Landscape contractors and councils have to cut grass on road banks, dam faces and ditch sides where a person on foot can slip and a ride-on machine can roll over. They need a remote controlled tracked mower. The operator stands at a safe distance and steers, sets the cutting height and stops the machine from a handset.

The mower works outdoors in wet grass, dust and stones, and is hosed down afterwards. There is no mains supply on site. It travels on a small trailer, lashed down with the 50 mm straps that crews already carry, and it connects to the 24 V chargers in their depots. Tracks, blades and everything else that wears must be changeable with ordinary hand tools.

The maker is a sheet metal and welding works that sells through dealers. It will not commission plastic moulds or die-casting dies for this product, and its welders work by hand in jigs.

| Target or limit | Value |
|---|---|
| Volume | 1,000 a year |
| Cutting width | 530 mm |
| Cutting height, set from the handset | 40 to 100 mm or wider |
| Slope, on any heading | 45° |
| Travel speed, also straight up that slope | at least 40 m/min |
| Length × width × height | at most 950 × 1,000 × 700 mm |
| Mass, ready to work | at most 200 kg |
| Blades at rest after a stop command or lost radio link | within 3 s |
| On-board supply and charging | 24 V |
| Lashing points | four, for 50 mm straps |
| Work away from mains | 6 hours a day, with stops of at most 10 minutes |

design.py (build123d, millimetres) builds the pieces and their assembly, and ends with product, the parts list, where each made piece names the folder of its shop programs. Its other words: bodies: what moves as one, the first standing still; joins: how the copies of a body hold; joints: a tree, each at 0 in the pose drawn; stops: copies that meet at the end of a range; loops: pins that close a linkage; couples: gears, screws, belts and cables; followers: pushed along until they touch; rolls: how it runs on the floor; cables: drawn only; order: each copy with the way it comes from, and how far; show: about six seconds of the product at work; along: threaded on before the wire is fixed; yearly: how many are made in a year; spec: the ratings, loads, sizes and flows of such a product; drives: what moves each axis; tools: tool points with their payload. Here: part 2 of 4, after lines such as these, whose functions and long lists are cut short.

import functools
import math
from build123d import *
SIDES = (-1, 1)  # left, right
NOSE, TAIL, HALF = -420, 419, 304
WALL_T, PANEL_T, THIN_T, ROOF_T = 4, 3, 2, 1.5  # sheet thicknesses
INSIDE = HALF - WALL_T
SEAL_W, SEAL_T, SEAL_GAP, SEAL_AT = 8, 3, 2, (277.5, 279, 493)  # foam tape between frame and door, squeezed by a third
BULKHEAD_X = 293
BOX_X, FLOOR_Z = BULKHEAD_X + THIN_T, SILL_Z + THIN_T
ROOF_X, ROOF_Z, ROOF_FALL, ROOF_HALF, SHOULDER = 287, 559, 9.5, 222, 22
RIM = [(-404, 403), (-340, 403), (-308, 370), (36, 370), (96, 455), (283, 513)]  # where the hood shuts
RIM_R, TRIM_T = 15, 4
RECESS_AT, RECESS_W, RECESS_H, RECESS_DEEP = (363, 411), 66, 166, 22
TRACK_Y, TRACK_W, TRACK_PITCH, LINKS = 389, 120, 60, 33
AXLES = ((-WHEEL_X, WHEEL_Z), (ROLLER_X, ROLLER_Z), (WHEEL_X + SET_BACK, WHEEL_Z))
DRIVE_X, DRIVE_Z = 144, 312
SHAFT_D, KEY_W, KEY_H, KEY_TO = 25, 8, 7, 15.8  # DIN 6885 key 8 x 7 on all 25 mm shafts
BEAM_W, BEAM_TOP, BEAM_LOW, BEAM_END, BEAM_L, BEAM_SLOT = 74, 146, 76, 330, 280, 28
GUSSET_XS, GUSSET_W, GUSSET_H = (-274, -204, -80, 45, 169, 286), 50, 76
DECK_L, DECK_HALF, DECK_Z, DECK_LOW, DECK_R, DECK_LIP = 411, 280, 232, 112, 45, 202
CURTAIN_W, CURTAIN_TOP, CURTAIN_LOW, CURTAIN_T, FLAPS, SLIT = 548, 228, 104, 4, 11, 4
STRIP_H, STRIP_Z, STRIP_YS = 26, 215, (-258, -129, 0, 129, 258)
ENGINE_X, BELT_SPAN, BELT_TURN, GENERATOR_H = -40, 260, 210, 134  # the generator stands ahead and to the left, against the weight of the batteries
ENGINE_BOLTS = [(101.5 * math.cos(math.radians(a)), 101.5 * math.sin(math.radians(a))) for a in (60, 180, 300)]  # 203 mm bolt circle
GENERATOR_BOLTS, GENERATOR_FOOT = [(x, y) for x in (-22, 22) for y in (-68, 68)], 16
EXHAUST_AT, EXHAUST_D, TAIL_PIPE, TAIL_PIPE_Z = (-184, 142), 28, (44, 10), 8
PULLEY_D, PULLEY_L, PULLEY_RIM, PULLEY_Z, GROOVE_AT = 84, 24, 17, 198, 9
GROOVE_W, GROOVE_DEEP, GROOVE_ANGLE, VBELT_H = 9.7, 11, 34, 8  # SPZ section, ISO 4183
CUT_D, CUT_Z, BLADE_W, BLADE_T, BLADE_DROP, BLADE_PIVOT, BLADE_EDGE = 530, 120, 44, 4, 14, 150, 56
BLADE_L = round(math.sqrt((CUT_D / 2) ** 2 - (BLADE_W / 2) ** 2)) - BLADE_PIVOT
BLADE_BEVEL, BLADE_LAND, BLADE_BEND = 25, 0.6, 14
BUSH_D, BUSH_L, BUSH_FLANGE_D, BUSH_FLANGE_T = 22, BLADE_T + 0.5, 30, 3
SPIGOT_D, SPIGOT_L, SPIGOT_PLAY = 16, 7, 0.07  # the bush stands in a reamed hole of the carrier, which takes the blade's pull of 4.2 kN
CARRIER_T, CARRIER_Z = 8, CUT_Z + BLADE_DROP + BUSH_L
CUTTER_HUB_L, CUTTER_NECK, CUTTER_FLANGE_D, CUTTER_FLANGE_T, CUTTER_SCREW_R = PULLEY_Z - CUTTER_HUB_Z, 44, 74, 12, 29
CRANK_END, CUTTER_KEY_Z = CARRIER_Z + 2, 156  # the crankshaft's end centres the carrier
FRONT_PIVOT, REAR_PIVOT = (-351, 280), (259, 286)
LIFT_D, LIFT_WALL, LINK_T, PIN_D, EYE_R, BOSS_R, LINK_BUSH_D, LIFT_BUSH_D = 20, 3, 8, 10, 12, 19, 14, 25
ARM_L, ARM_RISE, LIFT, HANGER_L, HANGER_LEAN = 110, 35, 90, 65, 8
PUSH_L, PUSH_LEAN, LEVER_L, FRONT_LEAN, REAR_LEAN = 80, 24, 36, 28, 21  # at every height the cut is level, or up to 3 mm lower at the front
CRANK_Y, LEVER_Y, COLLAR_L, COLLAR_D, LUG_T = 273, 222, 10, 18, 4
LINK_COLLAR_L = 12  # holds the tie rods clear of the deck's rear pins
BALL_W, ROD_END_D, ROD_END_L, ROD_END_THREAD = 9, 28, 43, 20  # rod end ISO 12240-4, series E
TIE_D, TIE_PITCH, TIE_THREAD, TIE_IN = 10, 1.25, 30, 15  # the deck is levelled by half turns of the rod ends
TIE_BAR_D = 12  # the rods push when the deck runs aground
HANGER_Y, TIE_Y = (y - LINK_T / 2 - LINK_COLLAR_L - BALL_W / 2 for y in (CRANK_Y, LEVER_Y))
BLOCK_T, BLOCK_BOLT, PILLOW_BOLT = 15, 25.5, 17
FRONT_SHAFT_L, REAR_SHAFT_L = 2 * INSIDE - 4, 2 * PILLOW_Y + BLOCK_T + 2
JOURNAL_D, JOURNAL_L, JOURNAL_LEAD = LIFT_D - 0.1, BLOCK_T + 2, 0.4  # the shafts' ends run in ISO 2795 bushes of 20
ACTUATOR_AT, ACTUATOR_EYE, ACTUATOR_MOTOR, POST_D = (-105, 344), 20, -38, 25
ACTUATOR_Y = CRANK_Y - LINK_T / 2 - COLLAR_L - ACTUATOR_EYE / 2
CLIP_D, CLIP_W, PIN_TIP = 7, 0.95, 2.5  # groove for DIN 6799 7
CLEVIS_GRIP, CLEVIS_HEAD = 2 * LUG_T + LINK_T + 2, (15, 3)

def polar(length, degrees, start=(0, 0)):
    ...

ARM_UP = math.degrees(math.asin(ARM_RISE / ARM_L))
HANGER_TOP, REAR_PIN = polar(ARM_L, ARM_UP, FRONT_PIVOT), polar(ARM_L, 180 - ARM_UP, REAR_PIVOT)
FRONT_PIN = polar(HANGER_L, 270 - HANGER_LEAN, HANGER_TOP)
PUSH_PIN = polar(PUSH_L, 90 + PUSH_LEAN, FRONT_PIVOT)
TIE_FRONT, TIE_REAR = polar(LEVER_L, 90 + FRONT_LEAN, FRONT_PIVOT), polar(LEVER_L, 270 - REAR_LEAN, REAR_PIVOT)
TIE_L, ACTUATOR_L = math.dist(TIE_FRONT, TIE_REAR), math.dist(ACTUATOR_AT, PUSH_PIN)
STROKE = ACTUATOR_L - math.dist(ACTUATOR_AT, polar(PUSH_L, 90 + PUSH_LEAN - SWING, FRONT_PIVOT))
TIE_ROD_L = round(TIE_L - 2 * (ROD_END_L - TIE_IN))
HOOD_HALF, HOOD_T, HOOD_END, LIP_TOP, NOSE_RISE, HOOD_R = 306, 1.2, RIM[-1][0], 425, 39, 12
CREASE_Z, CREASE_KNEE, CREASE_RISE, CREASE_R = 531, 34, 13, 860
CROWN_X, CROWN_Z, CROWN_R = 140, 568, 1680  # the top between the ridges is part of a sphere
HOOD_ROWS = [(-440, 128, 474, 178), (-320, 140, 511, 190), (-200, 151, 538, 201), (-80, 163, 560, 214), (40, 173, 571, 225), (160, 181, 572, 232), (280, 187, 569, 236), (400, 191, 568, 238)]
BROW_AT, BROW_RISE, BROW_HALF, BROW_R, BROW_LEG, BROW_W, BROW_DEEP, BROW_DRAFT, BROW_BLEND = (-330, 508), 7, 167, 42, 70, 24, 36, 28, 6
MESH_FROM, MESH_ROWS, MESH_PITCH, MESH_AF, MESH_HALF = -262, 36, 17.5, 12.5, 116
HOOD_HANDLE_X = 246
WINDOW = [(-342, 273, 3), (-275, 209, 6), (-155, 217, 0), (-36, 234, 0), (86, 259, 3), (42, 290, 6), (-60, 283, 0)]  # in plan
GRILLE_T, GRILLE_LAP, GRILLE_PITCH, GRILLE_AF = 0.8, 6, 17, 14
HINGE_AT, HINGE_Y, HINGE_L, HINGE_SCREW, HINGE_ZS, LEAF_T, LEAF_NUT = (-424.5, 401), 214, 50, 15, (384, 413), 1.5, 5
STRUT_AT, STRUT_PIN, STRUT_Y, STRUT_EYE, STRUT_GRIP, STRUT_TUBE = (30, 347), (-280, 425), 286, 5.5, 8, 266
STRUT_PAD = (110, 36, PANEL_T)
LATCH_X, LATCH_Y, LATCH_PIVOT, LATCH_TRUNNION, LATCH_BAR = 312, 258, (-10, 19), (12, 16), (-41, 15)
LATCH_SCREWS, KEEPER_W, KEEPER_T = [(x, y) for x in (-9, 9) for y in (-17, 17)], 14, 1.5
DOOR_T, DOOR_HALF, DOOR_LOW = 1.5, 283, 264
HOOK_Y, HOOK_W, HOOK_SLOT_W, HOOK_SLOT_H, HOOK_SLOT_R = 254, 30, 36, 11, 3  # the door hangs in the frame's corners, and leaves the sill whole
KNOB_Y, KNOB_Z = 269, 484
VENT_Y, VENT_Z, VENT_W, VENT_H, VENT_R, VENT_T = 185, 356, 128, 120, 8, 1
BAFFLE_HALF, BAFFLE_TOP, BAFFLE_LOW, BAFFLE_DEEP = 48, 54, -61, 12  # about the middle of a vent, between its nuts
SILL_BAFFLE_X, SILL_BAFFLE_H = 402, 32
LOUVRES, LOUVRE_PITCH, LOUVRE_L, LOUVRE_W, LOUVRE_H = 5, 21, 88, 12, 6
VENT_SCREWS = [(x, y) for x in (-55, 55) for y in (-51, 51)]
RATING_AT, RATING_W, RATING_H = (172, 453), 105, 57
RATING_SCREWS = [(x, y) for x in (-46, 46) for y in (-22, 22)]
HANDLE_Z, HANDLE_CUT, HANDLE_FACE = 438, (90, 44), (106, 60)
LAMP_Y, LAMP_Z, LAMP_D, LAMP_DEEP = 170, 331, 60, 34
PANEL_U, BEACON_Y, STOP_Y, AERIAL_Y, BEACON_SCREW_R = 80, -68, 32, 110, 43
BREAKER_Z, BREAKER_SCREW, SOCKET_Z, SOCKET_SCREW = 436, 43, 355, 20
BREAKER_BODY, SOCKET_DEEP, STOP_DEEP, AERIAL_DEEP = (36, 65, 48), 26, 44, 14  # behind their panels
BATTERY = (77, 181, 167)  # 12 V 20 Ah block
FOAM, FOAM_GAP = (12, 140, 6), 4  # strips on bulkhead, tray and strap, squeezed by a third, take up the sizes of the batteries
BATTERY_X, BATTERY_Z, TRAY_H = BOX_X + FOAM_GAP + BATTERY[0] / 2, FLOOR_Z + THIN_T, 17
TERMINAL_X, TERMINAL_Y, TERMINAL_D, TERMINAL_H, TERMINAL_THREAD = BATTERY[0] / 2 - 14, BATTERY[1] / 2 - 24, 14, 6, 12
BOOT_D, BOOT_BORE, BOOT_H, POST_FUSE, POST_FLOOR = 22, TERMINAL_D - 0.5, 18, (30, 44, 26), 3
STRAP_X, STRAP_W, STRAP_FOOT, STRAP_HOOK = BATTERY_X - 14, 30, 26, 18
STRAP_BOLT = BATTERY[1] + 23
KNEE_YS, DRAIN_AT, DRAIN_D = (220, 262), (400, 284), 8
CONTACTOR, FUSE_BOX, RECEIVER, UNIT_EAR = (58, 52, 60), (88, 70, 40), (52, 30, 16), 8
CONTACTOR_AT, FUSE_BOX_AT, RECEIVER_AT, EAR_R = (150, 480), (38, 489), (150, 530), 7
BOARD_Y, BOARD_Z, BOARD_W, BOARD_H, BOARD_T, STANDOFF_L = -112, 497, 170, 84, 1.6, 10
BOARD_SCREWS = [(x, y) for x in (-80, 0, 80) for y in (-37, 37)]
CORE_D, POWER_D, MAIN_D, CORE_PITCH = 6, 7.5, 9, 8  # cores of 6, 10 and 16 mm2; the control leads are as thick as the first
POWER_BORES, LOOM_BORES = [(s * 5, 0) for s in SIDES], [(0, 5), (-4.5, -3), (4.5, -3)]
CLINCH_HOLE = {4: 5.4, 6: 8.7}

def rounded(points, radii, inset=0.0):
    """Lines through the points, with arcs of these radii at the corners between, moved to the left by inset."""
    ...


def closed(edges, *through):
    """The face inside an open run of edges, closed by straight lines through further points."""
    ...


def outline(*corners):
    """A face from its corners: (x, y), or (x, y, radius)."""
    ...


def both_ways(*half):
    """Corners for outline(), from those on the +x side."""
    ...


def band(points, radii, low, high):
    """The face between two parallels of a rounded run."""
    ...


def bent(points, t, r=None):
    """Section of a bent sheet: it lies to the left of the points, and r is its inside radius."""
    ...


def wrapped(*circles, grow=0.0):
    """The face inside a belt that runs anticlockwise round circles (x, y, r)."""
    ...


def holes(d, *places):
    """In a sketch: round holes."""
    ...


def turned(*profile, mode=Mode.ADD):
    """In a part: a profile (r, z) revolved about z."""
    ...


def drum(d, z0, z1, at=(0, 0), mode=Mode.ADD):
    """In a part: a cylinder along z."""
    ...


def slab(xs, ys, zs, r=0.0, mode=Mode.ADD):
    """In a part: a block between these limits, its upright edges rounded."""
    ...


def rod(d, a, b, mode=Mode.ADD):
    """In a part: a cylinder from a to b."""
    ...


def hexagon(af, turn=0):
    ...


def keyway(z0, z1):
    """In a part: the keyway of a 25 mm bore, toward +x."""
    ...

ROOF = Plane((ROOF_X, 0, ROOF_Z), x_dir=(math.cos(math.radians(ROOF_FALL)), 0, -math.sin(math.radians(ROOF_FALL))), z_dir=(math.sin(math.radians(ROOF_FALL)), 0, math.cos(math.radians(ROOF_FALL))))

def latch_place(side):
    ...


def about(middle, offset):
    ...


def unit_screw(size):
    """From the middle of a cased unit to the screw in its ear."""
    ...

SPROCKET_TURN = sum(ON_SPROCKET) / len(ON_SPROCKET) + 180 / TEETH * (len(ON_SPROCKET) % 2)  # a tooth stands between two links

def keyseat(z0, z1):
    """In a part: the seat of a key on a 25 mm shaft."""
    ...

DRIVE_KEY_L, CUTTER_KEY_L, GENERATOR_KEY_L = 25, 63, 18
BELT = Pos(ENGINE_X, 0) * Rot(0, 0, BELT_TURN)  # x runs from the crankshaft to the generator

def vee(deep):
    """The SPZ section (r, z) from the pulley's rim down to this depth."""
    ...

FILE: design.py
def make_v_belt():
    section = Plane.YZ * outline(*vee(VBELT_H))
    with BuildPart() as belt:
        for half in (Pos(), Pos(BELT_SPAN, 0) * Rot(0, 0, 180)):
            add(half * Solid.revolve(section, 180, Axis.Z))
            add(half * Solid.extrude(section, (BELT_SPAN, 0, 0)))
    return belt.part


def make_cutter_hub():
    r, neck, bore = CUTTER_FLANGE_D / 2, CUTTER_NECK / 2, SHAFT_D / 2
    with BuildPart() as hub:
        turned((bore, 0), (r - 0.6, 0), (r, 0.6), (r, CUTTER_FLANGE_T - 0.6), (r - 0.6, CUTTER_FLANGE_T), (neck, CUTTER_FLANGE_T, 2), (neck, CUTTER_HUB_L - 0.6), (neck - 0.6, CUTTER_HUB_L),
               (bore + 0.6, CUTTER_HUB_L), (bore, CUTTER_HUB_L - 0.6))
        keyway(0, CUTTER_HUB_L)
        for s in SIDES:
            drum(8, 0, CUTTER_FLANGE_T, (0, s * CUTTER_SCREW_R), Mode.SUBTRACT)
    return hub.part


def make_carrier():
    with BuildPart() as carrier:
        with BuildSketch():
            add(wrapped((0, -BLADE_PIVOT, 22), (0, 0, 44)))
            add(wrapped((0, 0, 44), (0, BLADE_PIVOT, 22)))
            holes(SHAFT_D, (0, 0))
            holes(SPIGOT_D, *[(0, s * BLADE_PIVOT) for s in SIDES])
            holes(8.5, *[(0, s * CUTTER_SCREW_R) for s in SIDES])
        extrude(amount=CARRIER_T)
    return carrier.part


def make_blade():
    """Swings back on its bush at a stone; cranked, so that its edge is the cutter's lowest point."""
    w, edge = BLADE_W / 2, BLADE_L - BLADE_EDGE
    ramp = (BLADE_T - BLADE_LAND) / math.tan(math.radians(BLADE_BEVEL))
    with BuildPart() as blade:
        extrude(Plane.XZ * bent([(-w, 0), (30, 0), (54, -BLADE_DROP), (BLADE_L, -BLADE_DROP)], BLADE_T, BLADE_BEND), w, both=True)
        extrude(wrapped((0, 0, w), (2 * BLADE_L, 0, w)), 2 * BLADE_DROP, both=True, mode=Mode.INTERSECT)
        drum(BUSH_D + 0.3, 0, BLADE_T, mode=Mode.SUBTRACT)
        extrude(Plane.YZ.offset(edge) * outline((-w, BLADE_LAND - BLADE_DROP), (ramp - w, BLADE_T - BLADE_DROP), (-w, BLADE_T - BLADE_DROP)), BLADE_EDGE, mode=Mode.SUBTRACT)
    return blade.part


def make_blade_bush():
    """The blade swings on its journal, and its spigot stands in the carrier."""
    r, top = (SPIGOT_D - SPIGOT_PLAY) / 2, BUSH_L + SPIGOT_L
    with BuildPart() as bush:
        turned((5.25, -BUSH_FLANGE_T), (BUSH_FLANGE_D / 2, -BUSH_FLANGE_T), (BUSH_FLANGE_D / 2, 0), (BUSH_D / 2, 0), (BUSH_D / 2, BUSH_L), (r, BUSH_L), (r, top - 0.6), (r - 0.6, top), (5.25, top))
    return bush.part


# The engine stands on z = 0, its crankshaft on the z axis, its cylinder toward the nose.
STARTER_AT, SOLENOID_AT, SERVO_AT, LEAD_CLIP_AT = (48, 108, 128), (-14, 124, 128), (-65, -124, 108), (-56, -170, 106)  # where leads end, and where two are held


def make_engine_block():
    with BuildPart() as block:
        drum(228, 0, 20)
        drum(60, -7, 0)
        slab((-95, 100), (-92, 92), (20, 140), 45)
        slab((-196, -90), (-42, 42), (36, 120), 8)
        for x in range(-186, -96, 12):
            slab((x, x + 4), (-58, 58), (34, 130))
        slab((-232, -196), (-46, 46), (34, 122), 12)  # valve cover
        rod(14, (-190, 0, 100), (-205, 66, 100))  # sparking plug
        drum(52, 20, STARTER_AT[2], STARTER_AT[:2])  # starter
        drum(36, 64, SOLENOID_AT[2], SOLENOID_AT[:2])  # solenoid, which holds the flywheel's brake off
        slab((SOLENOID_AT[0] - 12, SOLENOID_AT[0] + 12), (80, SOLENOID_AT[1]), (72, 120))
        rod(20, (55, -80, 28), (80, -130, 130))  # oil filler
        drum(30.1, -7, 120, mode=Mode.SUBTRACT)
        for at in ENGINE_BOLTS:
            drum(10, 0, 20, at, Mode.SUBTRACT)
    return block.part


def make_engine_cowl():
    with BuildPart() as cowl:
        extrude(Plane.XY.offset(140) * wrapped((-140, 0, 62), (0, 0, 112)), 78)
        fillet(cowl.edges().group_by(Axis.Z)[-1], 22)
        turned((0, 218), (84, 218), (74, 256, 6), (0, 256))  # fan screen
        for turn in range(0, 360, 20):
            for z in (224, 238):
                add(Rot(0, 0, turn) * Solid.make_box(20, 17, 10, Plane((70, -8.5, z))), mode=Mode.SUBTRACT)
    return cowl.part


def make_air_filter():
    x, y, z = LEAD_CLIP_AT
    with BuildPart() as box:
        slab((-188, -38), (-186, -114), (140, 216), 20)
        fillet(box.edges().group_by(Axis.Z)[-1], 14)
        slab((-191, -35), (-189, -114), (140, 149), 23)  # the cover's rim
        drum(12, 216, 219, (-113, -150))
        drum(34, 219, 231, (-113, -150))  # its knob
        slab((-135, -95), (-140, -58), (84, 140), 8)  # carburettor
        slab((-95, SERVO_AT[0]), (SERVO_AT[1] - 8, SERVO_AT[1] + 12), (88, 128))  # throttle servo
        slab((x - 4, x + 4), (y - 8, y + 8), (z - 13, 140))
        for up, _ in POWER_BORES:
            rod(POWER_D, (x - 4, y, z + up), (x + 4, y, z + up), Mode.SUBTRACT)
    return box.part


def make_muffler():
    """With a spark arrester. Its flat tail pipe runs over the deck, and blows out ahead under the front wall."""
    (x, y), (w, h), end = EXHAUST_AT, TAIL_PIPE, NOSE + 1 - ENGINE_X
    with BuildPart() as muffler:
        slab((-206, -84), (100, 184), (34, 128), 18)
        fillet(muffler.edges().group_by(Axis.Z)[-1], 10)
        rod(28, (-160, 58, 80), (-160, 100, 80))
        for wall, mode in ((0, Mode.ADD), (1, Mode.SUBTRACT)):
            drum(EXHAUST_D - 2 * wall, TAIL_PIPE_Z, 40, EXHAUST_AT, mode)
            with BuildSketch(Plane.YZ.offset(end)), Locations((y, TAIL_PIPE_Z)):
                SlotOverall(w - 2 * wall, h - 2 * wall)
            extrude(amount=x + EXHAUST_D / 2 + 4 - wall - end, mode=mode)
    return muffler.part


def make_fuel_tank():
    with BuildPart() as tank:
        slab((60, 226), (-88, 88), (140, 246), 26)
        fillet(tank.edges().group_by(Axis.Z)[-1], 14)
        drum(224, 140, 246, mode=Mode.SUBTRACT)
        drum(52, 246, 266, (172, 0))
    return tank.part


def make_crankshaft():
    r, shoulder, end = SHAFT_D / 2 - 0.01, PULLEY_Z + PULLEY_L - DECK_Z, CRANK_END - DECK_Z
    with BuildPart() as shaft:
        turned((0, 119.9), (15, 119.9), (15, shoulder), (r, shoulder), (r, end + 0.6), (r - 0.6, end), (5, end), (5, end + 28), (0, end + 28))
        keyseat(CUTTER_KEY_Z - DECK_Z, CUTTER_KEY_Z - DECK_Z + CUTTER_KEY_L)
    return shaft.part


GENERATOR_PLUG = (*polar(70, 135), LEAD_CLIP_AT[2])
ROTOR_D, ROTOR_FROM, ROTOR_TO = 36, 12, 100  # the rotor between the shoulders of its two bearings


def make_generator():
    """Rectifier, regulator and fan lie under its vented cap."""
    with BuildPart() as case:
        slab((-34, 34), (-80, 80), (0, GENERATOR_FOOT), 12)
        turned((0, 0), (58, 0), (58, GENERATOR_H, 10), (0, GENERATOR_H))
        for turn in range(0, 360, 30):
            add(Rot(0, 0, turn) * Solid.make_box(10, 9, 56, Plane((53, -4.5, 28))), mode=Mode.SUBTRACT)
            add(Rot(0, 0, turn) * Solid.make_box(26, 7, 8, Plane((18, -3.5, GENERATOR_H - 8))), mode=Mode.SUBTRACT)
        rod(26, (0, 0, GENERATOR_PLUG[2]), GENERATOR_PLUG)  # keyed socket
        drum(30.1, 0, ROTOR_FROM, mode=Mode.SUBTRACT)
        drum(ROTOR_D + 0.1, ROTOR_FROM - 0.1, ROTOR_TO + 0.1, mode=Mode.SUBTRACT)
        for at in GENERATOR_BOLTS:
            drum(9, 0, GENERATOR_FOOT, at, Mode.SUBTRACT)
    return case.part


def make_generator_rotor():
    r, shoulder, end = SHAFT_D / 2 - 0.01, PULLEY_Z + PULLEY_L - DECK_Z, PULLEY_Z + 1 - DECK_Z
    with BuildPart() as shaft:
        turned((0, ROTOR_TO), (ROTOR_D / 2, ROTOR_TO), (ROTOR_D / 2, ROTOR_FROM), (15, ROTOR_FROM), (15, shoulder), (r, shoulder), (r, end + 0.6), (r - 0.6, end), (5, end), (5, end + 22), (0, end + 22))
        keyseat(end + 2, end + 2 + GENERATOR_KEY_L)
    return shaft.part


# ================================================================ lift
def cross_shaft(length, bore):
    """Both ends are ground down to journals."""
    r, end = JOURNAL_D / 2, length / 2
    half = [(LIFT_D / 2, end - JOURNAL_L), (r, end - JOURNAL_L), (r, end - JOURNAL_LEAD), (r - JOURNAL_LEAD, end), (bore / 2, end)]
    with BuildPart() as shaft:
        turned(*half, *[(a, -z) for a, z in half[::-1]])
    return shaft.part


def make_front_shaft():
    return cross_shaft(FRONT_SHAFT_L, 0)


def make_rear_shaft():
    """A tube: it only keeps its two cranks in step."""
    return cross_shaft(REAR_SHAFT_L, LIFT_D - 2 * LIFT_WALL)


def crank(*arms):
    """A boss for the shaft, and arms (length, angle, hole) as they stand with the deck up."""
    with BuildPart() as part:
        with BuildSketch(Plane.XZ):
            for length, angle, _ in arms:
                add(wrapped((0, 0, BOSS_R), (*polar(length, angle), EYE_R)))
            holes(LIFT_D + 0.2, (0, 0))
            for length, angle, d in arms:
                holes(d, polar(length, angle))
        extrude(amount=LINK_T / 2, both=True)
    return part.part


def make_front_crank():
    return crank((ARM_L, ARM_UP, PIN_D + 0.1), (PUSH_L, 90 + PUSH_LEAN, PIN_D + 0.1))


def make_tie_lever():
    return crank((LEVER_L, 90 + FRONT_LEAN, PIN_D + 0.1))


def make_rear_crank():
    return crank((ARM_L, 180 - ARM_UP, LINK_BUSH_D), (LEVER_L, 270 - REAR_LEAN, PIN_D + 0.1))


def make_hanger():
    with BuildPart() as part:
        with BuildSketch(Plane.XZ):
            add(wrapped((0, 0, EYE_R), (HANGER_L, 0, EYE_R)))
            holes(LINK_BUSH_D, (0, 0), (HANGER_L, 0))
        extrude(amount=LINK_T / 2, both=True)
    return part.part


def make_tie_rod():
    """Both ends are turned down, and threaded M10 x 1.25."""
    with BuildPart() as part:
        drum(TIE_D, 0, TIE_ROD_L)
        drum(TIE_BAR_D, TIE_THREAD, TIE_ROD_L - TIE_THREAD)
    return part.part


def make_rod_end():
    with BuildPart() as end:
        rod(ROD_END_D, (0, -3.5, 0), (0, 3.5, 0))
        rod(14, (0, -BALL_W / 2, 0), (0, BALL_W / 2, 0))
        turned((0, 11), (3, 11), (7.5, 17), (7.5, ROD_END_L), (0, ROD_END_L))
        extrude(Plane.XY.offset(ROD_END_L) * hexagon(17), -7)
        drum(TIE_D, ROD_END_L - ROD_END_THREAD, ROD_END_L, mode=Mode.SUBTRACT)
        rod(PIN_D + 0.03, (0, -BALL_W, 0), (0, BALL_W, 0), Mode.SUBTRACT)
    return end.part


def journal(z, grip):
    """The profile of a 10 mm pivot from z on, with the groove for its E-clip."""
    r, groove = PIN_D / 2 - 0.025, z + grip + 0.3
    end = groove + CLIP_W + PIN_TIP
    return [(r, z), (r, groove), (CLIP_D / 2, groove), (CLIP_D / 2, groove + CLIP_W), (r, groove + CLIP_W), (r, end - 0.8), (r - 0.8, end), (0, end)]


def stud(collar, grip):
    """Its spigot is plug welded in a crank."""
    with BuildPart() as part:
        turned((0, 1 - LINK_T), (PIN_D / 2, 1 - LINK_T), (PIN_D / 2, 0), (COLLAR_D / 2, 0), (COLLAR_D / 2, collar), *journal(collar, grip))
    return part.part


def make_link_stud():
    return stud(LINK_COLLAR_L, BALL_W)


def make_actuator_stud():
    return stud(COLLAR_L, ACTUATOR_EYE)


def post(d, length, grip):
    with BuildPart() as part:
        turned((0, 0), (d / 2, 0), (d / 2, length), *journal(length, grip))
    return part.part


ACTUATOR_POST_L, STRUT_POST_L = INSIDE - ACTUATOR_Y - ACTUATOR_EYE / 2, INSIDE - STRUT_Y - 3


def make_actuator_post():
    return post(POST_D, ACTUATOR_POST_L, ACTUATOR_EYE)


def make_strut_post():
    return post(COLLAR_D, STRUT_POST_L, STRUT_GRIP)


def make_clevis_pin():
    d, high = CLEVIS_HEAD
    with BuildPart() as pin:
        turned((0, -high), (d / 2, -high), (d / 2, 0), *journal(0, CLEVIS_GRIP))
    return pin.part


def make_pivot_block():
    with BuildPart() as block:
        with BuildSketch(Plane.XZ):
            add(wrapped((-BLOCK_BOLT, 0, 11), (0, 0, BOSS_R)))
            add(wrapped((0, 0, BOSS_R), (BLOCK_BOLT, 0, 11)))
            holes(LIFT_BUSH_D, (0, 0))
            holes(8, *[(s * BLOCK_BOLT, 0) for s in SIDES])
        extrude(amount=BLOCK_T / 2, both=True)
    return block.part


PILLOW_FOOT, PILLOW_THREAD, PILLOW_DRILL = BULKHEAD_X - REAR_PIVOT[0], 12, 15


def make_pillow_block():
    with BuildPart() as block:
        with BuildSketch(Plane.XZ):
            add(outline((PILLOW_FOOT, -25), (PILLOW_FOOT, 25), (-BOSS_R, 25, 16), (-BOSS_R, -25, 16)))
            holes(LIFT_BUSH_D, (0, 0))
        extrude(amount=BLOCK_T / 2, both=True)
        for s in SIDES:
            rod(6, (PILLOW_FOOT, 0, s * PILLOW_BOLT), (PILLOW_FOOT - PILLOW_THREAD, 0, s * PILLOW_BOLT), Mode.SUBTRACT)
            rod(5, (PILLOW_FOOT, 0, s * PILLOW_BOLT), (PILLOW_FOOT - PILLOW_DRILL, 0, s * PILLOW_BOLT), Mode.SUBTRACT)
    return block.part


def make_actuator():
    """Its rear eye lies on the y axis, its rod points to -x, its motor lies under the tube."""
    with BuildPart() as case:
        rod(22, (0, -ACTUATOR_EYE / 2, 0), (0, ACTUATOR_EYE / 2, 0))
        slab((-16, 0), (-ACTUATOR_EYE / 2, ACTUATOR_EYE / 2), (-9, 9))
        extrude(Plane.YZ.offset(-16) * wrapped((0, 0, 19), (0, ACTUATOR_MOTOR, 19)), -32)
        rod(28, (-48, 0, 0), (-190, 0, 0))
        rod(36, (-48, 0, ACTUATOR_MOTOR), (-118, 0, ACTUATOR_MOTOR))
        rod(20.1, (STROKE - ACTUATOR_L + 160, 0, 0), (-190, 0, 0), Mode.SUBTRACT)
        rod(PIN_D + 0.05, (0, -20, 0), (0, 20, 0), Mode.SUBTRACT)
    return case.part


def make_actuator_rod():
    with BuildPart() as ram:
        rod(20, (160 - ACTUATOR_L, 0, 0), (-ACTUATOR_L - 10, 0, 0))
        rod(PIN_D + 0.05, (-ACTUATOR_L, -20, 0), (-ACTUATOR_L, 20, 0), Mode.SUBTRACT)
    return ram.part


# ================================================================ hood
ARC_END = CREASE_KNEE + CREASE_R * math.tan(math.radians(CREASE_RISE / 2))


def crease(x):
    """Height of the crease between the hood's side and its shoulder."""
    rise = math.radians(CREASE_RISE)
    on_arc = ARC_END - x < CREASE_R * math.sin(rise)
    drop = CREASE_R - math.sqrt(CREASE_R ** 2 - max(ARC_END - x, 0) ** 2) if on_arc else (CREASE_KNEE - x) * math.tan(rise)
    return CREASE_Z - drop / math.cos(math.radians(SHOULDER))


def shoulder_height(x, y):
    return crease(x) + (HOOD_HALF - abs(y)) * math.tan(math.radians(SHOULDER))


def hood_row(x):
    """The row at x, on a smooth curve through HOOD_ROWS."""
    k, t = divmod((x - HOOD_ROWS[0][0]) / (HOOD_ROWS[1][0] - HOOD_ROWS[0][0]), 1)
    rows = [[2 * a - b for a, b in zip(*HOOD_ROWS[:2])], *HOOD_ROWS, [2 * a - b for a, b in zip(*HOOD_ROWS[:-3:-1])]][int(k):int(k) + 4]
    return [q + t * ((r - p) / 2 + t * (p - 2.5 * q + 2 * r - s / 2 + t * (1.5 * (q - r) + (s - p) / 2))) for p, q, r, s in zip(*rows)]


def crown_height(x, y):
    return CROWN_Z - CROWN_R + math.sqrt(CROWN_R ** 2 - (x - CROWN_X) ** 2 - y ** 2)


def hood_section(x, inset, low):
    """Sides, shoulders and ridges, with a trough between them that the crown fills."""
    _, valley, ridge, foot = hood_row(x)
    half = [(HOOD_HALF, low), (HOOD_HALF, crease(x)), (foot, shoulder_height(x, foot)), (foot - 12, ridge), (valley + 15, ridge), (valley - 15, 2 * crown_height(x, valley) - ridge)]
    radii = [HOOD_R, 8, HOOD_R, HOOD_R, 8]
    return Plane.YZ.offset(x) * closed(rounded([*half, *[(-y, z) for y, z in half[::-1]]], [*radii, *radii[::-1]], inset))


def brow(inset):
    """The bead that joins the two ridges over the nose."""
    path = Wire(rounded([(BROW_LEG, -BROW_HALF), (0, -BROW_HALF), (0, BROW_HALF), (BROW_LEG, BROW_HALF)], [BROW_R] * 2))
    section = closed(rounded(both_ways((BROW_W / 2 + BROW_DEEP * math.tan(math.radians(BROW_DRAFT)), -BROW_DEEP), (BROW_W / 2, 0)), [HOOD_R] * 2, inset))
    with BuildPart() as bead:
        sweep(Plane.YZ.offset(BROW_LEG) * (Pos(-BROW_HALF, 0) * section), path)
    return Pos(BROW_AT[0], 0, BROW_AT[1]) * Rot(0, -BROW_RISE, 0) * bead.part


@functools.cache
def hood_body(inset, low):
    """The solid under the hood's outside, or under a face so far inside it, down to the height low."""
    xs = range(HOOD_ROWS[0][0], HOOD_END + 50, 40)
    nose = rounded([(NOSE, low - 10), (NOSE, LIP_TOP), polar(320, NOSE_RISE, (NOSE, LIP_TOP))], [HOOD_R], -inset)
    plan, bead = [(x, hood_row(x)[1] + 14) for x in (xs[0], CREASE_KNEE, xs[-1])], brow(inset)
    with BuildPart() as crown:
        with Locations((CROWN_X, 0, CROWN_Z - CROWN_R)):
            Sphere(CROWN_R - inset, rotation=(90, 0, 0))
        extrude(Plane.XY.offset(low + 20) * outline(*plan, *[(x, -y) for x, y in plan[::-1]]), 300, mode=Mode.INTERSECT)
    with BuildPart() as body:
        loft([hood_section(x, inset, low) for x in xs])
        add(crown.part)
        fillet([e for f in body.faces().filter_by(GeomType.SPHERE) for e in f.edges() if e.bounding_box().size.X > 100], 8 + inset)
        extrude(Plane.XZ * closed(nose, (NOSE - 80, 650), (NOSE - 80, low - 10)), 400, both=True, mode=Mode.SUBTRACT)
        front = [f for f in body.faces() if f.center().X < NOSE + 100 and f.bounding_box().size.Y > 500]
        fillet([e for f in front for e in f.edges() if e.bounding_box().size.Y < 500], HOOD_R - 2 - inset)
        add(bead)
        fillet(body.edges(Select.NEW), BROW_BLEND + inset)
    return body.part


def mesh_holes():
    """Middles of the honeycomb in the hood's top."""
    step = MESH_PITCH * math.sqrt(3) / 2
    places = [(MESH_FROM + row * step, (k + row % 2 / 2) * MESH_PITCH) for row in range(MESH_ROWS) for k in range(-8, 8)]
    return [(x, y) for x, y in places if abs(y) < MESH_HALF and not (x > HOOD_HANDLE_X - HANDLE_FACE[1] / 2 - 8 and abs(y) < HANDLE_FACE[0] / 2 + 8)]


def window(side):
    return [(x, side * y, r) for x, y, r in WINDOW]


HANDLE_HOLE = [(HOOD_HANDLE_X + u * HANDLE_CUT[1] / 2, v * HANDLE_CUT[0] / 2, 2) for u, v in ((-1, -1), (1, -1), (1, 1), (-1, 1))]
HINGE_YS = [s * HINGE_Y + d * HINGE_SCREW for s in SIDES for d in SIDES]


def make_hood():
    rim = rounded([(NOSE - 20, RIM[0][1]), *RIM[1:]], [RIM_R] * 4)
    with BuildPart() as hood:
        add(hood_body(0, 350))
        add(hood_body(HOOD_T, 349), mode=Mode.SUBTRACT)
        extrude(Plane.XZ * closed(rim, (HOOD_END, 600), (400, 600), (400, 300), (NOSE - 20, 300)), 400, both=True, mode=Mode.SUBTRACT)
        vents = [outline(*HANDLE_HOLE), *(outline(*window(s)) for s in SIDES), *(Pos(*at) * hexagon(MESH_AF) for at in mesh_holes())]
        add([Solid.extrude(Pos(0, 0, 435) * vent, (0, 0, 150)) for vent in vents], mode=Mode.SUBTRACT)
        for y in HINGE_YS:
            rod(5.5, (NOSE - 1, y, HINGE_ZS[1]), (NOSE + 3, y, HINGE_ZS[1]), Mode.SUBTRACT)
    return hood.part


def grille_place(side):
    """x along the hood, y level with its shoulder, z out of it, from the crease."""
    return Pos(0, side * HOOD_HALF, CREASE_Z) * Rot(-side * SHOULDER, 0, 0)


def grille(side):
    """Honeycomb sheet, rolled to the shoulder and bonded behind its window."""
    under, tilt = HOOD_T + 0.1, grille_place(side).inverse()
    mean = Plane(Rot(0, -CREASE_RISE * 0.6, 0))  # square to the sheet, on average
    corners = [mean.to_local_coords((tilt * Pos(x, y, shoulder_height(x, y))).position) for x, y, _ in window(side)]
    opening = outline(*[(c.X, c.Y) for c in corners])
    with BuildSketch() as plan:
        add(opening)
        offset(amount=GRILLE_LAP)
        step, cell = GRILLE_PITCH * math.sqrt(3) / 2, hexagon(GRILLE_AF)
        field = offset(opening, GRILLE_LAP - GRILLE_AF / math.sqrt(3) - 1.5, kind=Kind.INTERSECTION, mode=Mode.PRIVATE).face()
        places = [(k * step, -side * (row + k % 2 / 2) * GRILLE_PITCH) for k in range(-26, 8) for row in range(8)]
        add([Pos(*at) * cell for at in places if field.is_inside(at)], mode=Mode.SUBTRACT)
    curve = [polar(500, 180 + CREASE_RISE, (CREASE_KNEE, 0)), (CREASE_KNEE, 0), (300, 0)]
    with BuildPart() as sheet:
        extrude(Plane.XZ * band(curve, [CREASE_R], -under - GRILLE_T, -under), 150, both=True)
        extrude(mean * plan.sketch, 100, both=True, mode=Mode.INTERSECT)
    return sheet.part


def make_grille_left():
    return grille(-1)


def make_grille_right():
    return grille(1)


def make_strut_pad():
    """Spreads the gas strut's push over the hood's side."""
    with BuildPart() as pad:
        with BuildSketch():
            SlotOverall(*STRUT_PAD[:2])
        extrude(amount=STRUT_PAD[2])
    return pad.part


def keeper_foot(x):
    """The point of the hood under a keeper, in its latch's frame."""
    low, high = -10.0, 20.0
    for _ in range(30):
        p = (latch_place(1) * Pos(x, 0, (low + high) / 2)).position
        low, high = (low, (low + high) / 2) if p.Z > shoulder_height(p.X, p.Y) else ((low + high) / 2, high)
    return Vector(x, 0, high)

KEEPER_WAY = keeper_foot(LATCH_BAR[0] + 1) - keeper_foot(LATCH_BAR[0])
KEEPER_SEAT = Plane(keeper_foot(LATCH_BAR[0]), x_dir=KEEPER_WAY, z_dir=KEEPER_WAY.cross(Vector(0, 1, 0)))


def make_keeper():
    """A channel that lies on the hood, with a hook in each cheek."""
    bar, w, seat = KEEPER_SEAT.to_local_coords(Vector(LATCH_BAR[0], 0, LATCH_BAR[1])), KEEPER_W / 2, 2.4
    x, z = bar.X, bar.Z
    with BuildPart() as keeper:
        extrude(Plane.YZ * bent([(-w, z + 10), (-w, 0), (w, 0), (w, z + 10)], KEEPER_T), 20, both=True)
        with BuildSketch(Plane.XZ):
            add(outline((x - 15, 0), (x + 8, 0), (x + 8, z + 7, 5), (x - 1, z + 7, 1.5), (x - 1, z), (x - 4, z - seat), (x - 15, 6, 1.5)))
            with Locations((x - 7, z)):
                SlotCenterToCenter(14, 2 * seat, mode=Mode.SUBTRACT)
        extrude(amount=w, both=True, mode=Mode.INTERSECT)
    return keeper.part


def make_latch_base():
    x, z = LATCH_PIVOT
    with BuildPart() as base:
        slab((-15, 15), (-23, 23), (0, 2), 4)
        extrude(Plane.XZ * outline((-15, 2), (8, 2), (x + 6, z + 5, 4), (-15, z + 5, 4)), 2.4, both=True)
        rod(5, (x, -7.5, z), (x, 7.5, z))
        for at in LATCH_SCREWS:
            drum(4.5, 0, 2, at, Mode.SUBTRACT)
    return base.part


def make_latch_lever():
    x, z = LATCH_PIVOT
    with BuildPart() as lever:
        extrude(Plane.XZ * outline((x - 6, z - 6, 5), (18, 10, 4), (30, 22), (30, 30), (x - 6, z + 6, 5)), 6, both=True)
        slab((-20, 7), (-2.5, 2.5), (0, 40), mode=Mode.SUBTRACT)
        for d, (u, w) in ((5.1, LATCH_PIVOT), (4.1, LATCH_TRUNNION)):
            rod(d, (u, -8, w), (u, 8, w), Mode.SUBTRACT)
    return lever.part


def make_latch_grip():
    with BuildPart() as grip:
        extrude(Plane.XZ * outline((30, 20), (68, 29, 2), (68, 35, 2), (30, 32)), 7, both=True)
    return grip.part


def make_latch_loop():
    with BuildPart() as loop:
        (x0, z0), (x1, z1) = LATCH_BAR, LATCH_TRUNNION
        path = Plane((x0, 0, z0), x_dir=(x1 - x0, 0, z1 - z0), z_dir=(z0 - z1, 0, x1 - x0)) * outline(*[(x, y, 3) for x, y in ((0, -10), (math.dist(LATCH_BAR, LATCH_TRUNNION), -10), (math.dist(LATCH_BAR, LATCH_TRUNNION), 10), (0, 10))]).outer_wire()
        sweep(Face(Wire.make_circle(2, Plane(path @ 0, z_dir=path % 0))), path)
    return loop.part


def hinge_leaf(way, t, z, knuckles):
    """About the hinge's pin: a leaf that passes through the gap, and lies on the inside of a sheet of thickness t."""
    x, gap = NOSE + t - HINGE_AT[0], RIM[0][1] - HINGE_AT[1]
    with BuildPart() as leaf:
        extrude(Plane.XZ * outline((4.1, way * gap), (x, way * gap), (x, z + way * 6), (x + LEAF_T, z + way * 6), (x + LEAF_T, way * (gap - LEAF_T)), (4.1, way * (gap - LEAF_T))), HINGE_L / 2, both=True)
        for y0, y1 in knuckles:
            rod(7.5, (0, y0, 0), (0, y1, 0))
            slab((2, 4.5), (y0, y1), (way * gap, way * (gap - LEAF_T)))
        rod(4 if way < 0 else 4.1, (0, -HINGE_L / 2, 0), (0, HINGE_L / 2, 0), Mode.ADD if way < 0 else Mode.SUBTRACT)
        for s in SIDES:
            rod(10, (x, s * HINGE_SCREW, z), (x + LEAF_T + LEAF_NUT, s * HINGE_SCREW, z))
            rod(5, (x, s * HINGE_SCREW, z), (x + LEAF_T + LEAF_NUT, s * HINGE_SCREW, z), Mode.SUBTRACT)
    return leaf.part


def make_hinge_leaf():
    return hinge_leaf(-1, PANEL_T, HINGE_ZS[0] - HINGE_AT[1], ((-25, -15.1), (-4.9, 4.9), (15.1, 25)))


def make_hinge_flap():
    return hinge_leaf(1, HOOD_T, HINGE_ZS[1] - HINGE_AT[1], ((-15, -5), (5, 15)))


STRUT_L = math.dist(STRUT_AT, STRUT_PIN)
STRUT_STROKE = math.dist(STRUT_AT, (HINGE_AT[0] - STRUT_PIN[1] + HINGE_AT[1], HINGE_AT[1] + STRUT_PIN[0] - HINGE_AT[0])) - STRUT_L


def strut_eye(x):
    rod(18, (x, -STRUT_EYE / 2, 0), (x, STRUT_EYE / 2, 0))
    slab((x, x + math.copysign(18, -STRUT_L / 2 - x)), (-STRUT_EYE / 2, STRUT_EYE / 2), (-5, 5))
    rod(PIN_D + 0.05, (x, -5, 0), (x, 5, 0), Mode.SUBTRACT)


def make_strut_tube():
    with BuildPart() as tube:
        strut_eye(0)
        rod(18, (-18, 0, 0), (-STRUT_TUBE, 0, 0))
        rod(15, (-24, 0, 0), (-46 - STRUT_STROKE, 0, 0), Mode.SUBTRACT)
        rod(8.1, (-24, 0, 0), (-STRUT_TUBE, 0, 0), Mode.SUBTRACT)
    return tube.part


def make_strut_rod():
    with BuildPart() as ram:
        strut_eye(-STRUT_L)
        rod(8, (-40, 0, 0), (18 - STRUT_L, 0, 0))
        rod(14.9, (-38, 0, 0), (-46, 0, 0))
    return ram.part


# ================================================================ door and electrics
def make_door():
    """Lies on x = 0; two hooks stand in slots of the frame."""
    hook = -SEAL_GAP - THIN_T - DOOR_T - 1.5
    with BuildPart() as door:
        with BuildSketch(Plane.YZ):
            add(outline(*both_ways((DOOR_HALF, DOOR_LOW, 3), (DOOR_HALF, 495, 3), (220, 520, 3), (206, 497, 3))))
            with Locations(*[(s * HOOK_Y, DOOR_LOW) for s in SIDES]):
                Rectangle(HOOK_W + 4, 10, mode=Mode.SUBTRACT)
            for s in SIDES:
                with Locations((s * VENT_Y, VENT_Z)):
                    RectangleRounded(LOUVRE_L + 4, LOUVRES * LOUVRE_PITCH - 3, 4, mode=Mode.SUBTRACT)
                    holes(4.5, *VENT_SCREWS)
            with Locations(RATING_AT):
                holes(4.5, *RATING_SCREWS)
            with Locations((0, HANDLE_Z)):
                RectangleRounded(*HANDLE_CUT, 2, mode=Mode.SUBTRACT)
            holes(6.6, *[(s * KNOB_Y, KNOB_Z) for s in SIDES])
        extrude(amount=DOOR_T)
        for s in SIDES:
            extrude(Plane.XZ.offset(s * HOOK_Y) * bent([(hook, DOOR_LOW - 8), (hook, DOOR_LOW), (DOOR_T, DOOR_LOW), (DOOR_T, DOOR_LOW + 6)], DOOR_T), HOOK_W / 2, both=True)
    return door.part


def make_door_seal():
    """Runs round the frame's opening, above the slots for the door's hooks; the box drains through its floor."""
    y, low, top = SEAL_AT
    with BuildPart() as seal:
        with BuildSketch(Plane.YZ):
            with Locations((0, (low + top) / 2)):
                RectangleRounded(2 * y + SEAL_W, top - low + SEAL_W, 1.5 * SEAL_W)
                RectangleRounded(2 * y - SEAL_W, top - low - SEAL_W, SEAL_W / 2, mode=Mode.SUBTRACT)
        extrude(amount=SEAL_T)
    return seal.part


LOUVRE_YS = [(k - (LOUVRES - 1) / 2) * LOUVRE_PITCH for k in range(LOUVRES)]


def make_louvre_plate():
    l, w, h = LOUVRE_L / 2, LOUVRE_W / 2, LOUVRE_H
    with BuildPart() as hood:
        extrude(Plane.YZ * outline((-w, -VENT_T), (w, -VENT_T), (w, 0), (-w, h)), l, both=True)
        extrude(Plane.XZ * outline(*both_ways((l, -VENT_T), (l, 0), (l - h, h))), w, both=True, mode=Mode.INTERSECT)
    with BuildPart() as plate:
        with BuildSketch():
            RectangleRounded(VENT_W, VENT_H, VENT_R)
            holes(4.5, *VENT_SCREWS)
        extrude(amount=VENT_T)
        add([Pos(0, y, VENT_T) * hood.part for y in LOUVRE_YS])
        add([Pos(0, y, 0) * hood.part for y in LOUVRE_YS], mode=Mode.SUBTRACT)
    return plate.part


def make_vent_baffle():
    """A pan behind the louvres, open only at its foot, so that a jet ends in it and runs down. Its corners are welded tight with their reliefs. z = 0 is the door's inside."""
    w, top, deep, gap = BAFFLE_HALF, BAFFLE_TOP, BAFFLE_DEEP, 2 * VENT_T + 1
    with BuildPart() as baffle:
        extrude(Plane.XZ.offset(gap - top) * bent([(-w, 0), (-w, -deep), (w, -deep), (w, 0)], VENT_T), top - gap - BAFFLE_LOW)
        extrude(Plane.YZ * bent([(0, -deep), (top, -deep), (top, 0)], VENT_T), w - gap, both=True)
        for s in SIDES:
            slab((s * w, s * (w - VENT_T)), (0, top), (gap - deep, 0))
        slab((VENT_T + 0.5 - w, w - VENT_T - 0.5), (top - VENT_T, top), (gap - deep, 0))
    return baffle.part


def make_sill_baffle():
    """Stands on the box's floor behind a slot for the door's hook, and stops what splashes through."""
    w = HOOK_SLOT_W / 2 + 6
    with BuildPart() as baffle:
        extrude(outline(*both_ways((w, 0), (w, SILL_BAFFLE_H, 4))), THIN_T)
    return baffle.part


def make_rating_plate():
    with BuildPart() as plate:
        with BuildSketch():
            RectangleRounded(RATING_W, RATING_H, 3)
            holes(4.5, *RATING_SCREWS)
        extrude(amount=VENT_T)
    return plate.part


def make_handle():
    w, h = HANDLE_CUT[0] / 2 - 0.2, HANDLE_CUT[1] / 2 - 0.2
    with BuildPart() as handle:
        with BuildSketch():
            RectangleRounded(*HANDLE_FACE, 4)
        extrude(amount=3)
        slab((-w, w), (-h, h), (-20, 0), 3)
        slab((2 - w, w - 2), (2 - h, h - 2), (-18, 0), 2, Mode.SUBTRACT)
        slab((-36, 36), (2 - h, 8), (0, 3), 2, Mode.SUBTRACT)
        for s in SIDES:
            extrude(Plane.YZ * outline((s * h, -DOOR_T), (s * (h + 0.7), -DOOR_T), (s * h, -DOOR_T - 4)), 10, both=True)
    return handle.part


def make_star_knob():
    with BuildPart() as knob:
        with BuildSketch(Plane.XY.offset(2)):
            Circle(13)
            with PolarLocations(16, 6):
                Circle(5, mode=Mode.SUBTRACT)
        extrude(amount=7)
        drum(13, 0, 2)
        drum(6, -12, 0)
    return knob.part


def make_headlamp():
    with BuildPart() as lamp:
        turned((0, -LAMP_DEEP), (LAMP_D / 2 - 4, -LAMP_DEEP), (LAMP_D / 2, -26), (LAMP_D / 2, 0), (40, 0), (39, 3.5, 2), (31, 3.5), (26, 0), (26, -2), (27.5, -2), (27.5, -4), (0, -4))
    return lamp.part


def make_headlamp_lens():
    with BuildPart() as lens:
        turned((0, -4), (27.5, -4), (27.5, -2), (26, -2), (26, 0), (14, 2.5, 30), (0, 2.5))
    return lens.part


def make_ring_nut(d, af, h):
    with BuildPart() as nut:
        extrude(hexagon(af), h)
        drum(d, 0, h, mode=Mode.SUBTRACT)
    return nut.part


LENS_FOOT = [(33, 12), (33, 7), (36, 7), (36, 9), (35, 9), (35, 12)]
LAMP_FOOT = [(0, 12), (0, 6), (14, 6), (14, 9), (12, 9), (12, 12)]


def make_beacon_base():
    with BuildPart() as base:
        with BuildSketch():
            Circle(38)
            for turn in (60, 180, 300):
                add(wrapped((0, 0, 16), (*polar(BEACON_SCREW_R, turn), 6)))
                holes(4.5, polar(BEACON_SCREW_R, turn))
        extrude(amount=4)
        drum(76, 4, 12)
        for foot in (LENS_FOOT, LAMP_FOOT):
            turned(*foot, mode=Mode.SUBTRACT)
    return base.part


def make_beacon_lens():
    ribs = [p for z in range(17, 55, 9) for p in ((35, z), (36.5, z + 2), (35, z + 4))]
    with BuildPart() as lens:
        turned(*LENS_FOOT[1:-1], *ribs, (35, 66, 6), (0, 66), (0, 64), (33, 64, 4))
    return lens.part


def make_beacon_lamp():
    with BuildPart() as lamp:
        turned(*LAMP_FOOT[1:], *[p for z in (12, 23, 34, 45) for p in ((28, z), (28, z + 7), (22, z + 7), (22, z + 11))][:-2], (0, 52))
    return lamp.part


def make_stop_switch():
    with BuildPart() as switch:
        drum(60, 0, 9)
        drum(22, -STOP_DEEP, 0)
        drum(12.1, -10, 9, mode=Mode.SUBTRACT)
    return switch.part


def make_stop_guard():
    with BuildPart() as guard:
        turned((14, 9), (32, 9), (32, 38, 1), (29, 38, 1), (29, 12), (14, 12))
        extrude(Plane.YZ * outline(*both_ways((20, 19, 5), (24, 40))), 40, mode=Mode.SUBTRACT)
    return guard.part


def make_stop_button():
    with BuildPart() as button:
        turned((0, -6), (6, -6), (6, 20), (19, 20), (19, 29, 4), (0, 31))
    return button.part


def make_aerial():
    with BuildPart() as puck:
        turned((0, -AERIAL_DEEP), (6, -AERIAL_DEEP), (6, 0), (22, 0), (21, 23, 3), (0, 23))
    return puck.part


def make_breaker():
    w, h, deep = BREAKER_BODY
    with BuildPart() as breaker:
        slab((-26, 26), (-51, 51), (0, 4), 10)
        slab((-w / 2, w / 2), (-h / 2, h / 2), (-deep, 0), 1)
        slab((-18, 18), (-20, 24), (4, 8))
        for s in SIDES:
            slab((s * 2, s * 15), (-6, 2), (8, 15))
            drum(4.5, 0, 4, (0, s * BREAKER_SCREW), Mode.SUBTRACT)
    return breaker.part


def make_breaker_flap():
    with BuildPart() as flap:
        slab((-24, 24), (-36, 36), (4, 19), 6)
        slab((-22, 22), (-24, 33), (4, 17), 4, Mode.SUBTRACT)
        drum(12, 19, 22, (0, -29))
    return flap.part


def make_charge_socket():
    with BuildPart() as socket:
        with BuildSketch():
            for s in SIDES:
                add(wrapped((0, 0, 16), (s * SOCKET_SCREW, 0, 6)))
            holes(4.5, *about((0, 0), (SOCKET_SCREW, 0)))
        extrude(amount=3)
        turned((0, -SOCKET_DEEP), (12, -SOCKET_DEEP), (12, 3), (14, 3), (14, 12, 2), (0, 12))
    return socket.part


def make_battery():
    w, l, h = BATTERY
    with BuildPart() as battery:
        slab((-w / 2, w / 2), (-l / 2, l / 2), (0, h), 4)
        fillet(battery.edges().group_by(Axis.Z)[-1] + battery.edges().group_by(Axis.Z)[0], 2.5)
        for s in SIDES:
            drum(TERMINAL_D, h, h + TERMINAL_H, (TERMINAL_X, s * TERMINAL_Y))
            drum(5, h + TERMINAL_H - TERMINAL_THREAD, h + TERMINAL_H, (TERMINAL_X, s * TERMINAL_Y), Mode.SUBTRACT)
    return battery.part


def make_terminal_boot():
    """Stretched over a terminal, its screw and its lug."""
    with BuildPart() as boot:
        turned((BOOT_BORE / 2, 0), (BOOT_D / 2, 0), (BOOT_D / 2, BOOT_H, 2), (0, BOOT_H), (0, BOOT_H - 4), (BOOT_BORE / 2, BOOT_H - 4))
    return boot.part


def make_post_fuse():
    """Screwed on the plus terminal, which it covers."""
    w, l, h = POST_FUSE
    with BuildPart() as fuse:
        slab((-w / 2, w / 2), (-l / 2, l / 2), (0, h), 3)
        drum(TERMINAL_D + 1, 0, TERMINAL_H, mode=Mode.SUBTRACT)
        drum(5.5, 0, h, mode=Mode.SUBTRACT)
        drum(11, TERMINAL_H + POST_FLOOR, h, mode=Mode.SUBTRACT)
    return fuse.part


def make_battery_tray():
    """Its lip holds the feet of the batteries against the bulkhead."""
    x = BATTERY[0] / 2 + FOAM_GAP + THIN_T
    with BuildPart() as tray:
        extrude(Plane.XZ * bent([(-BATTERY[0] / 2, 0), (x, 0), (x, TRAY_H)], THIN_T), BATTERY[1] - 6, both=True)
    return tray.part


def make_battery_strap():
    """Lies ahead of the terminals; between them a hook reaches behind each battery."""
    y, h = BATTERY[1] + FOAM_GAP + THIN_T, THIN_T + BATTERY[2] + FOAM_GAP
    half, back = [(y, h + THIN_T), (y, THIN_T), (y + STRAP_FOOT, THIN_T)], BATTERY_X + BATTERY[0] / 2 + 2 - STRAP_X
    with BuildPart() as strap:
        extrude(Plane.YZ * bent([*half[::-1], *[(-u, z) for u, z in half]], THIN_T), STRAP_W / 2, both=True)
        for s in SIDES:
            drum(6.6, 0, THIN_T, (0, s * STRAP_BOLT), Mode.SUBTRACT)
            extrude(Plane.XZ.offset(s * BATTERY[1] / 2) * bent([(0, h), (back, h), (back, h - STRAP_HOOK)], THIN_T), STRAP_W / 2, both=True)
    return strap.part


def make_foam_pad():
    with BuildPart() as pad:
        Box(*FOAM, align=(Align.CENTER, Align.CENTER, Align.MAX))
    return pad.part


def make_unit(w, h, deep, screw=None, fins=0, ear=UNIT_EAR, bore=4):
    """A cased unit with two ears, lying on z = 0."""
    screw = screw or unit_screw((w, h))
    with BuildPart() as unit:
        with BuildSketch():
            add(wrapped(*[(*at, EAR_R) for at in about((0, 0), screw)]))
            holes(bore, *about((0, 0), screw))
        extrude(amount=ear)
        slab((-w / 2, w / 2), (-h / 2, h / 2), (0, deep), 4)
        for k in range(fins):
            x = (k - (fins - 1) / 2) * w / (fins + 1)
            slab((x - 2, x + 2), (-h, h / 2 - 16), (deep - 8, deep), mode=Mode.SUBTRACT)
    return unit.part


def make_control_board():
    with BuildPart() as board:
        with BuildSketch():
            Rectangle(BOARD_W, BOARD_H)
            holes(3.2, *BOARD_SCREWS)
        extrude(amount=BOARD_T)
    return board.part


def make_grommet(d, t, bore, places=((0, 0),)):
    """For a hole of d in a sheet of t; it closes round each lead."""
    r = d / 2
    with BuildPart() as grommet:
        turned((0, -1.5), (r + 2, -1.5), (r + 2, 0), (r, 0), (r, t), (r + 2, t), (r + 2, t + 1.5), (0, t + 1.5))
        for at in places:
            drum(bore, -1.5, t + 1.5, at, Mode.SUBTRACT)
    return grommet.part


# ================================================================ standard parts
HEX = {4: (7, 2.8, 3.2, 5), 5: (8, 3.5, 4.7, 6.2), 6: (10, 4, 5.2, 7), 8: (13, 5.3, 6.8, 9.2), 10: (16, 6.4, 8.4, 11.4), 12: (18, 7.5, 10.8, 14.4)}  # flats, head, nut, lock nut


def hex_block(d, h):
    af = HEX[d][0]
    extrude(hexagon(af), h)
    turned((0, 0), (af / 2, 0), (af * 0.6, af * 0.08), (af * 0.6, h - af * 0.08), (af / 2, h), (0, h), mode=Mode.INTERSECT)


def shank(d, length):
    turned((0, 0), (d / 2, 0), (d / 2, 0.6 - length), (d / 2 - 0.6, -length), (0, -length))


@functools.cache
def make_hex_bolt(d, length):
    with BuildPart() as bolt:
        hex_block(d, HEX[d][1])
        shank(d, length)
    return bolt.part


@functools.cache
def make_socket_screw(d, length, button=True):
    head, h, key = {3: (5.7, 1.65, 2), 4: (7.6, 2.2, 2.5), 5: (9.5, 2.75, 3), 6: (10.5, 3.3, 4)}[d] if button else (13, 8, 6)
    with BuildPart() as screw:
        turned((0, 0), (head / 2, 0), *([(head / 2, h * 0.15), (head * 0.38, h * 0.75, h), (head * 0.2, h)] if button else [(head / 2, h, 0.8)]), (0, h))
        extrude(Plane.XY.offset(h * 0.4) * hexagon(key), h, mode=Mode.SUBTRACT)
        shank(d, length)
    return screw.part


def make_coach_bolt(length):
    """ISO 8678 M8: its square neck can't turn in the deck's slot."""
    with BuildPart() as bolt:
        turned((0, 0), (9, 0), (9, 1), (5, 4.4, 8), (0, 4.4))
        slab((-4.2, 4.2), (-4.2, 4.2), (-2.8, 0), 0.5)
        shank(8, length)
    return bolt.part


def make_thin_nut(d):
    with BuildPart() as nut:
        hex_block(d, d / 2)
        drum(d, 0, d, mode=Mode.SUBTRACT)
    return nut.part


@functools.cache
def make_nut(d, lock=True):
    af, _, h, top = HEX[d]
    with BuildPart() as nut:
        hex_block(d, h)
        if lock:
            turned((0, h), (af * 0.47, h), (af * 0.4, top), (0, top))
        drum(d, 0, top, mode=Mode.SUBTRACT)
    return nut.part


@functools.cache
def make_ring(bore, d, h):
    """A washer, a bush or a bearing's ring."""
    with BuildPart() as ring:
        drum(d, 0, h)
        drum(bore, 0, h, mode=Mode.SUBTRACT)
    return ring.part


@functools.cache
def make_clinch_nut(d):
    shank_r, (body, h) = CLINCH_HOLE[d] / 2, {4: (7.9, 2), 6: (11, 4)}[d]
    with BuildPart() as nut:
        turned((d / 2, -0.9), (shank_r, -0.9), (shank_r, 0), (body / 2, 0), (body / 2, h), (d / 2, h))
    return nut.part


def make_e_clip():
    with BuildPart() as clip:
        with BuildSketch():
            Circle(7)
            holes(CLIP_D, (0, 0))
            add(outline((0, -2.9), (8, -3.6), (8, 3.6), (0, 2.9)), mode=Mode.SUBTRACT)
        extrude(amount=0.9)
    return clip.part


def make_grease_nipple():
    with BuildPart() as nipple:
        extrude(hexagon(7), 3)
        turned((1, -WALL_T), (3, -WALL_T), (3, 3), (2.2, 4), (2.2, 6), (3.25, 8, 2), (2, 10.5), (1, 10.5))
        drum(2, -WALL_T, 11, mode=Mode.SUBTRACT)
    return nipple.part


# ================================================================ places
def outward(side, x, y, z):
    """z points away from the middle plane."""
    return Pos(x, side * y, z) * Rot(-90 * side, 0, 0)


def inward(side, x, y, z):
    return Pos(x, side * y, z) * Rot(90 * side, 0, 0)


def upright(end, x, y, z):
    """z points to the nose (end -1) or the tail (1), y up."""
    return Plane((x, y, z), x_dir=(0, end, 0), z_dir=(end, 0, 0)).location


def flat_at(at, y):
    return Pos(at[0], y, at[1])


def aimed(at, y, toward, turn=0):
    """x points from at toward another point, both in the x z plane."""
    return flat_at(at, y) * Rot(0, turn - math.degrees(math.atan2(toward[1] - at[1], toward[0] - at[0])), 0)


def under(place, depth):
    """Turned over, so far below a place: for the nut of a screw."""
    return place * Pos(0, 0, -depth) * Rot(180, 0, 0)


def drive_place(side, y):
    return Pos(DRIVE_X, side * y, DRIVE_Z) * Rot(0, -SPROCKET_TURN, 0) * Rot(-90 * side, 0, 0)


def motor_place(side):
    return Plane((DRIVE_X, side * INSIDE, DRIVE_Z), x_dir=(-side, 0, 0), z_dir=(0, side, 0)).location


def right_wall(y, z):
    return Plane((RECESS_AT[0], y, z), x_dir=(-1, 0, 0), z_dir=(0, 1, 0)).location


def on_bulkhead(y, z, lift=0.0):
    return upright(1, BOX_X + lift, y, z)


def on_door(y, z, lift=0.0):
    return upright(1, TAIL + DOOR_T + lift, y, z)


def on_roof(y):
    return ROOF.location * Pos(PANEL_U, y)


ENGINE, GENERATOR = Pos(ENGINE_X, 0, DECK_Z), BELT * Pos(BELT_SPAN, 0, DECK_Z)
GENERATOR_AXIS = Pos(GENERATOR.position.X, GENERATOR.position.Y)
RECESS_BACK = INSIDE - RECESS_DEEP + THIN_T
WHEELS = [(s, x, z) for s in SIDES for x, z in AXLES]
BEARINGS = [outward(s, x, TRACK_Y, z) * Rot(turn, 0, 0) for s, x, z in WHEELS for turn in (0, 180)]
BLADES = [Pos(ENGINE_X, s * BLADE_PIVOT, CUT_Z + BLADE_DROP) * Rot(0, 0, 90 * s) for s in SIDES]
CURTAIN_SCREWS = [upright(e, e * (DECK_L + CURTAIN_T + THIN_T), y, STRIP_Z) for e in SIDES for y in STRIP_YS]
LINK_STUDS = [inward(s, at[0], y - LINK_T / 2, at[1]) for at, y in ((HANGER_TOP, CRANK_Y), (TIE_FRONT, LEVER_Y), (TIE_REAR, LEVER_Y)) for s in SIDES]
ACTUATOR_STUDS = [inward(s, PUSH_PIN[0], CRANK_Y - LINK_T / 2, PUSH_PIN[1]) for s in SIDES]
ACTUATOR_POSTS = [inward(s, ACTUATOR_AT[0], INSIDE, ACTUATOR_AT[1]) for s in SIDES]
STRUT_POSTS = [inward(1, STRUT_AT[0], INSIDE, STRUT_AT[1]), inward(1, STRUT_PIN[0], HOOD_HALF - HOOD_T - STRUT_PAD[2], STRUT_PIN[1])]
GUSSETS = [*[upright(s, x - s * WALL_T / 2, s * HALF, BEAM_TOP) for s in SIDES for x in GUSSET_XS],
           *[inward(1, BOX_X, s * y + WALL_T / 2, FLOOR_Z) for s in SIDES for y in KNEE_YS]]  # four brace the bulkhead behind the pillow blocks
CLEVIS_PINS = [outward(s, at[0], y - CLEVIS_GRIP / 2, at[1]) for at, y in ((FRONT_PIN, HANGER_Y), (REAR_PIN, LEVER_Y)) for s in SIDES]
CLIPS = [place * Pos(0, 0, z + 0.325) for places, z in ((LINK_STUDS, LINK_COLLAR_L + BALL_W), (ACTUATOR_STUDS, COLLAR_L + ACTUATOR_EYE), (ACTUATOR_POSTS, ACTUATOR_POST_L + ACTUATOR_EYE),
                                                       (STRUT_POSTS, STRUT_POST_L + STRUT_GRIP), (CLEVIS_PINS, CLEVIS_GRIP)) for place in places]
LINK_BUSHES = [outward(s, at[0], y - LINK_T / 2, at[1]) for at, y in ((HANGER_TOP, HANGER_Y), (FRONT_PIN, HANGER_Y), (REAR_PIN, LEVER_Y)) for s in SIDES]
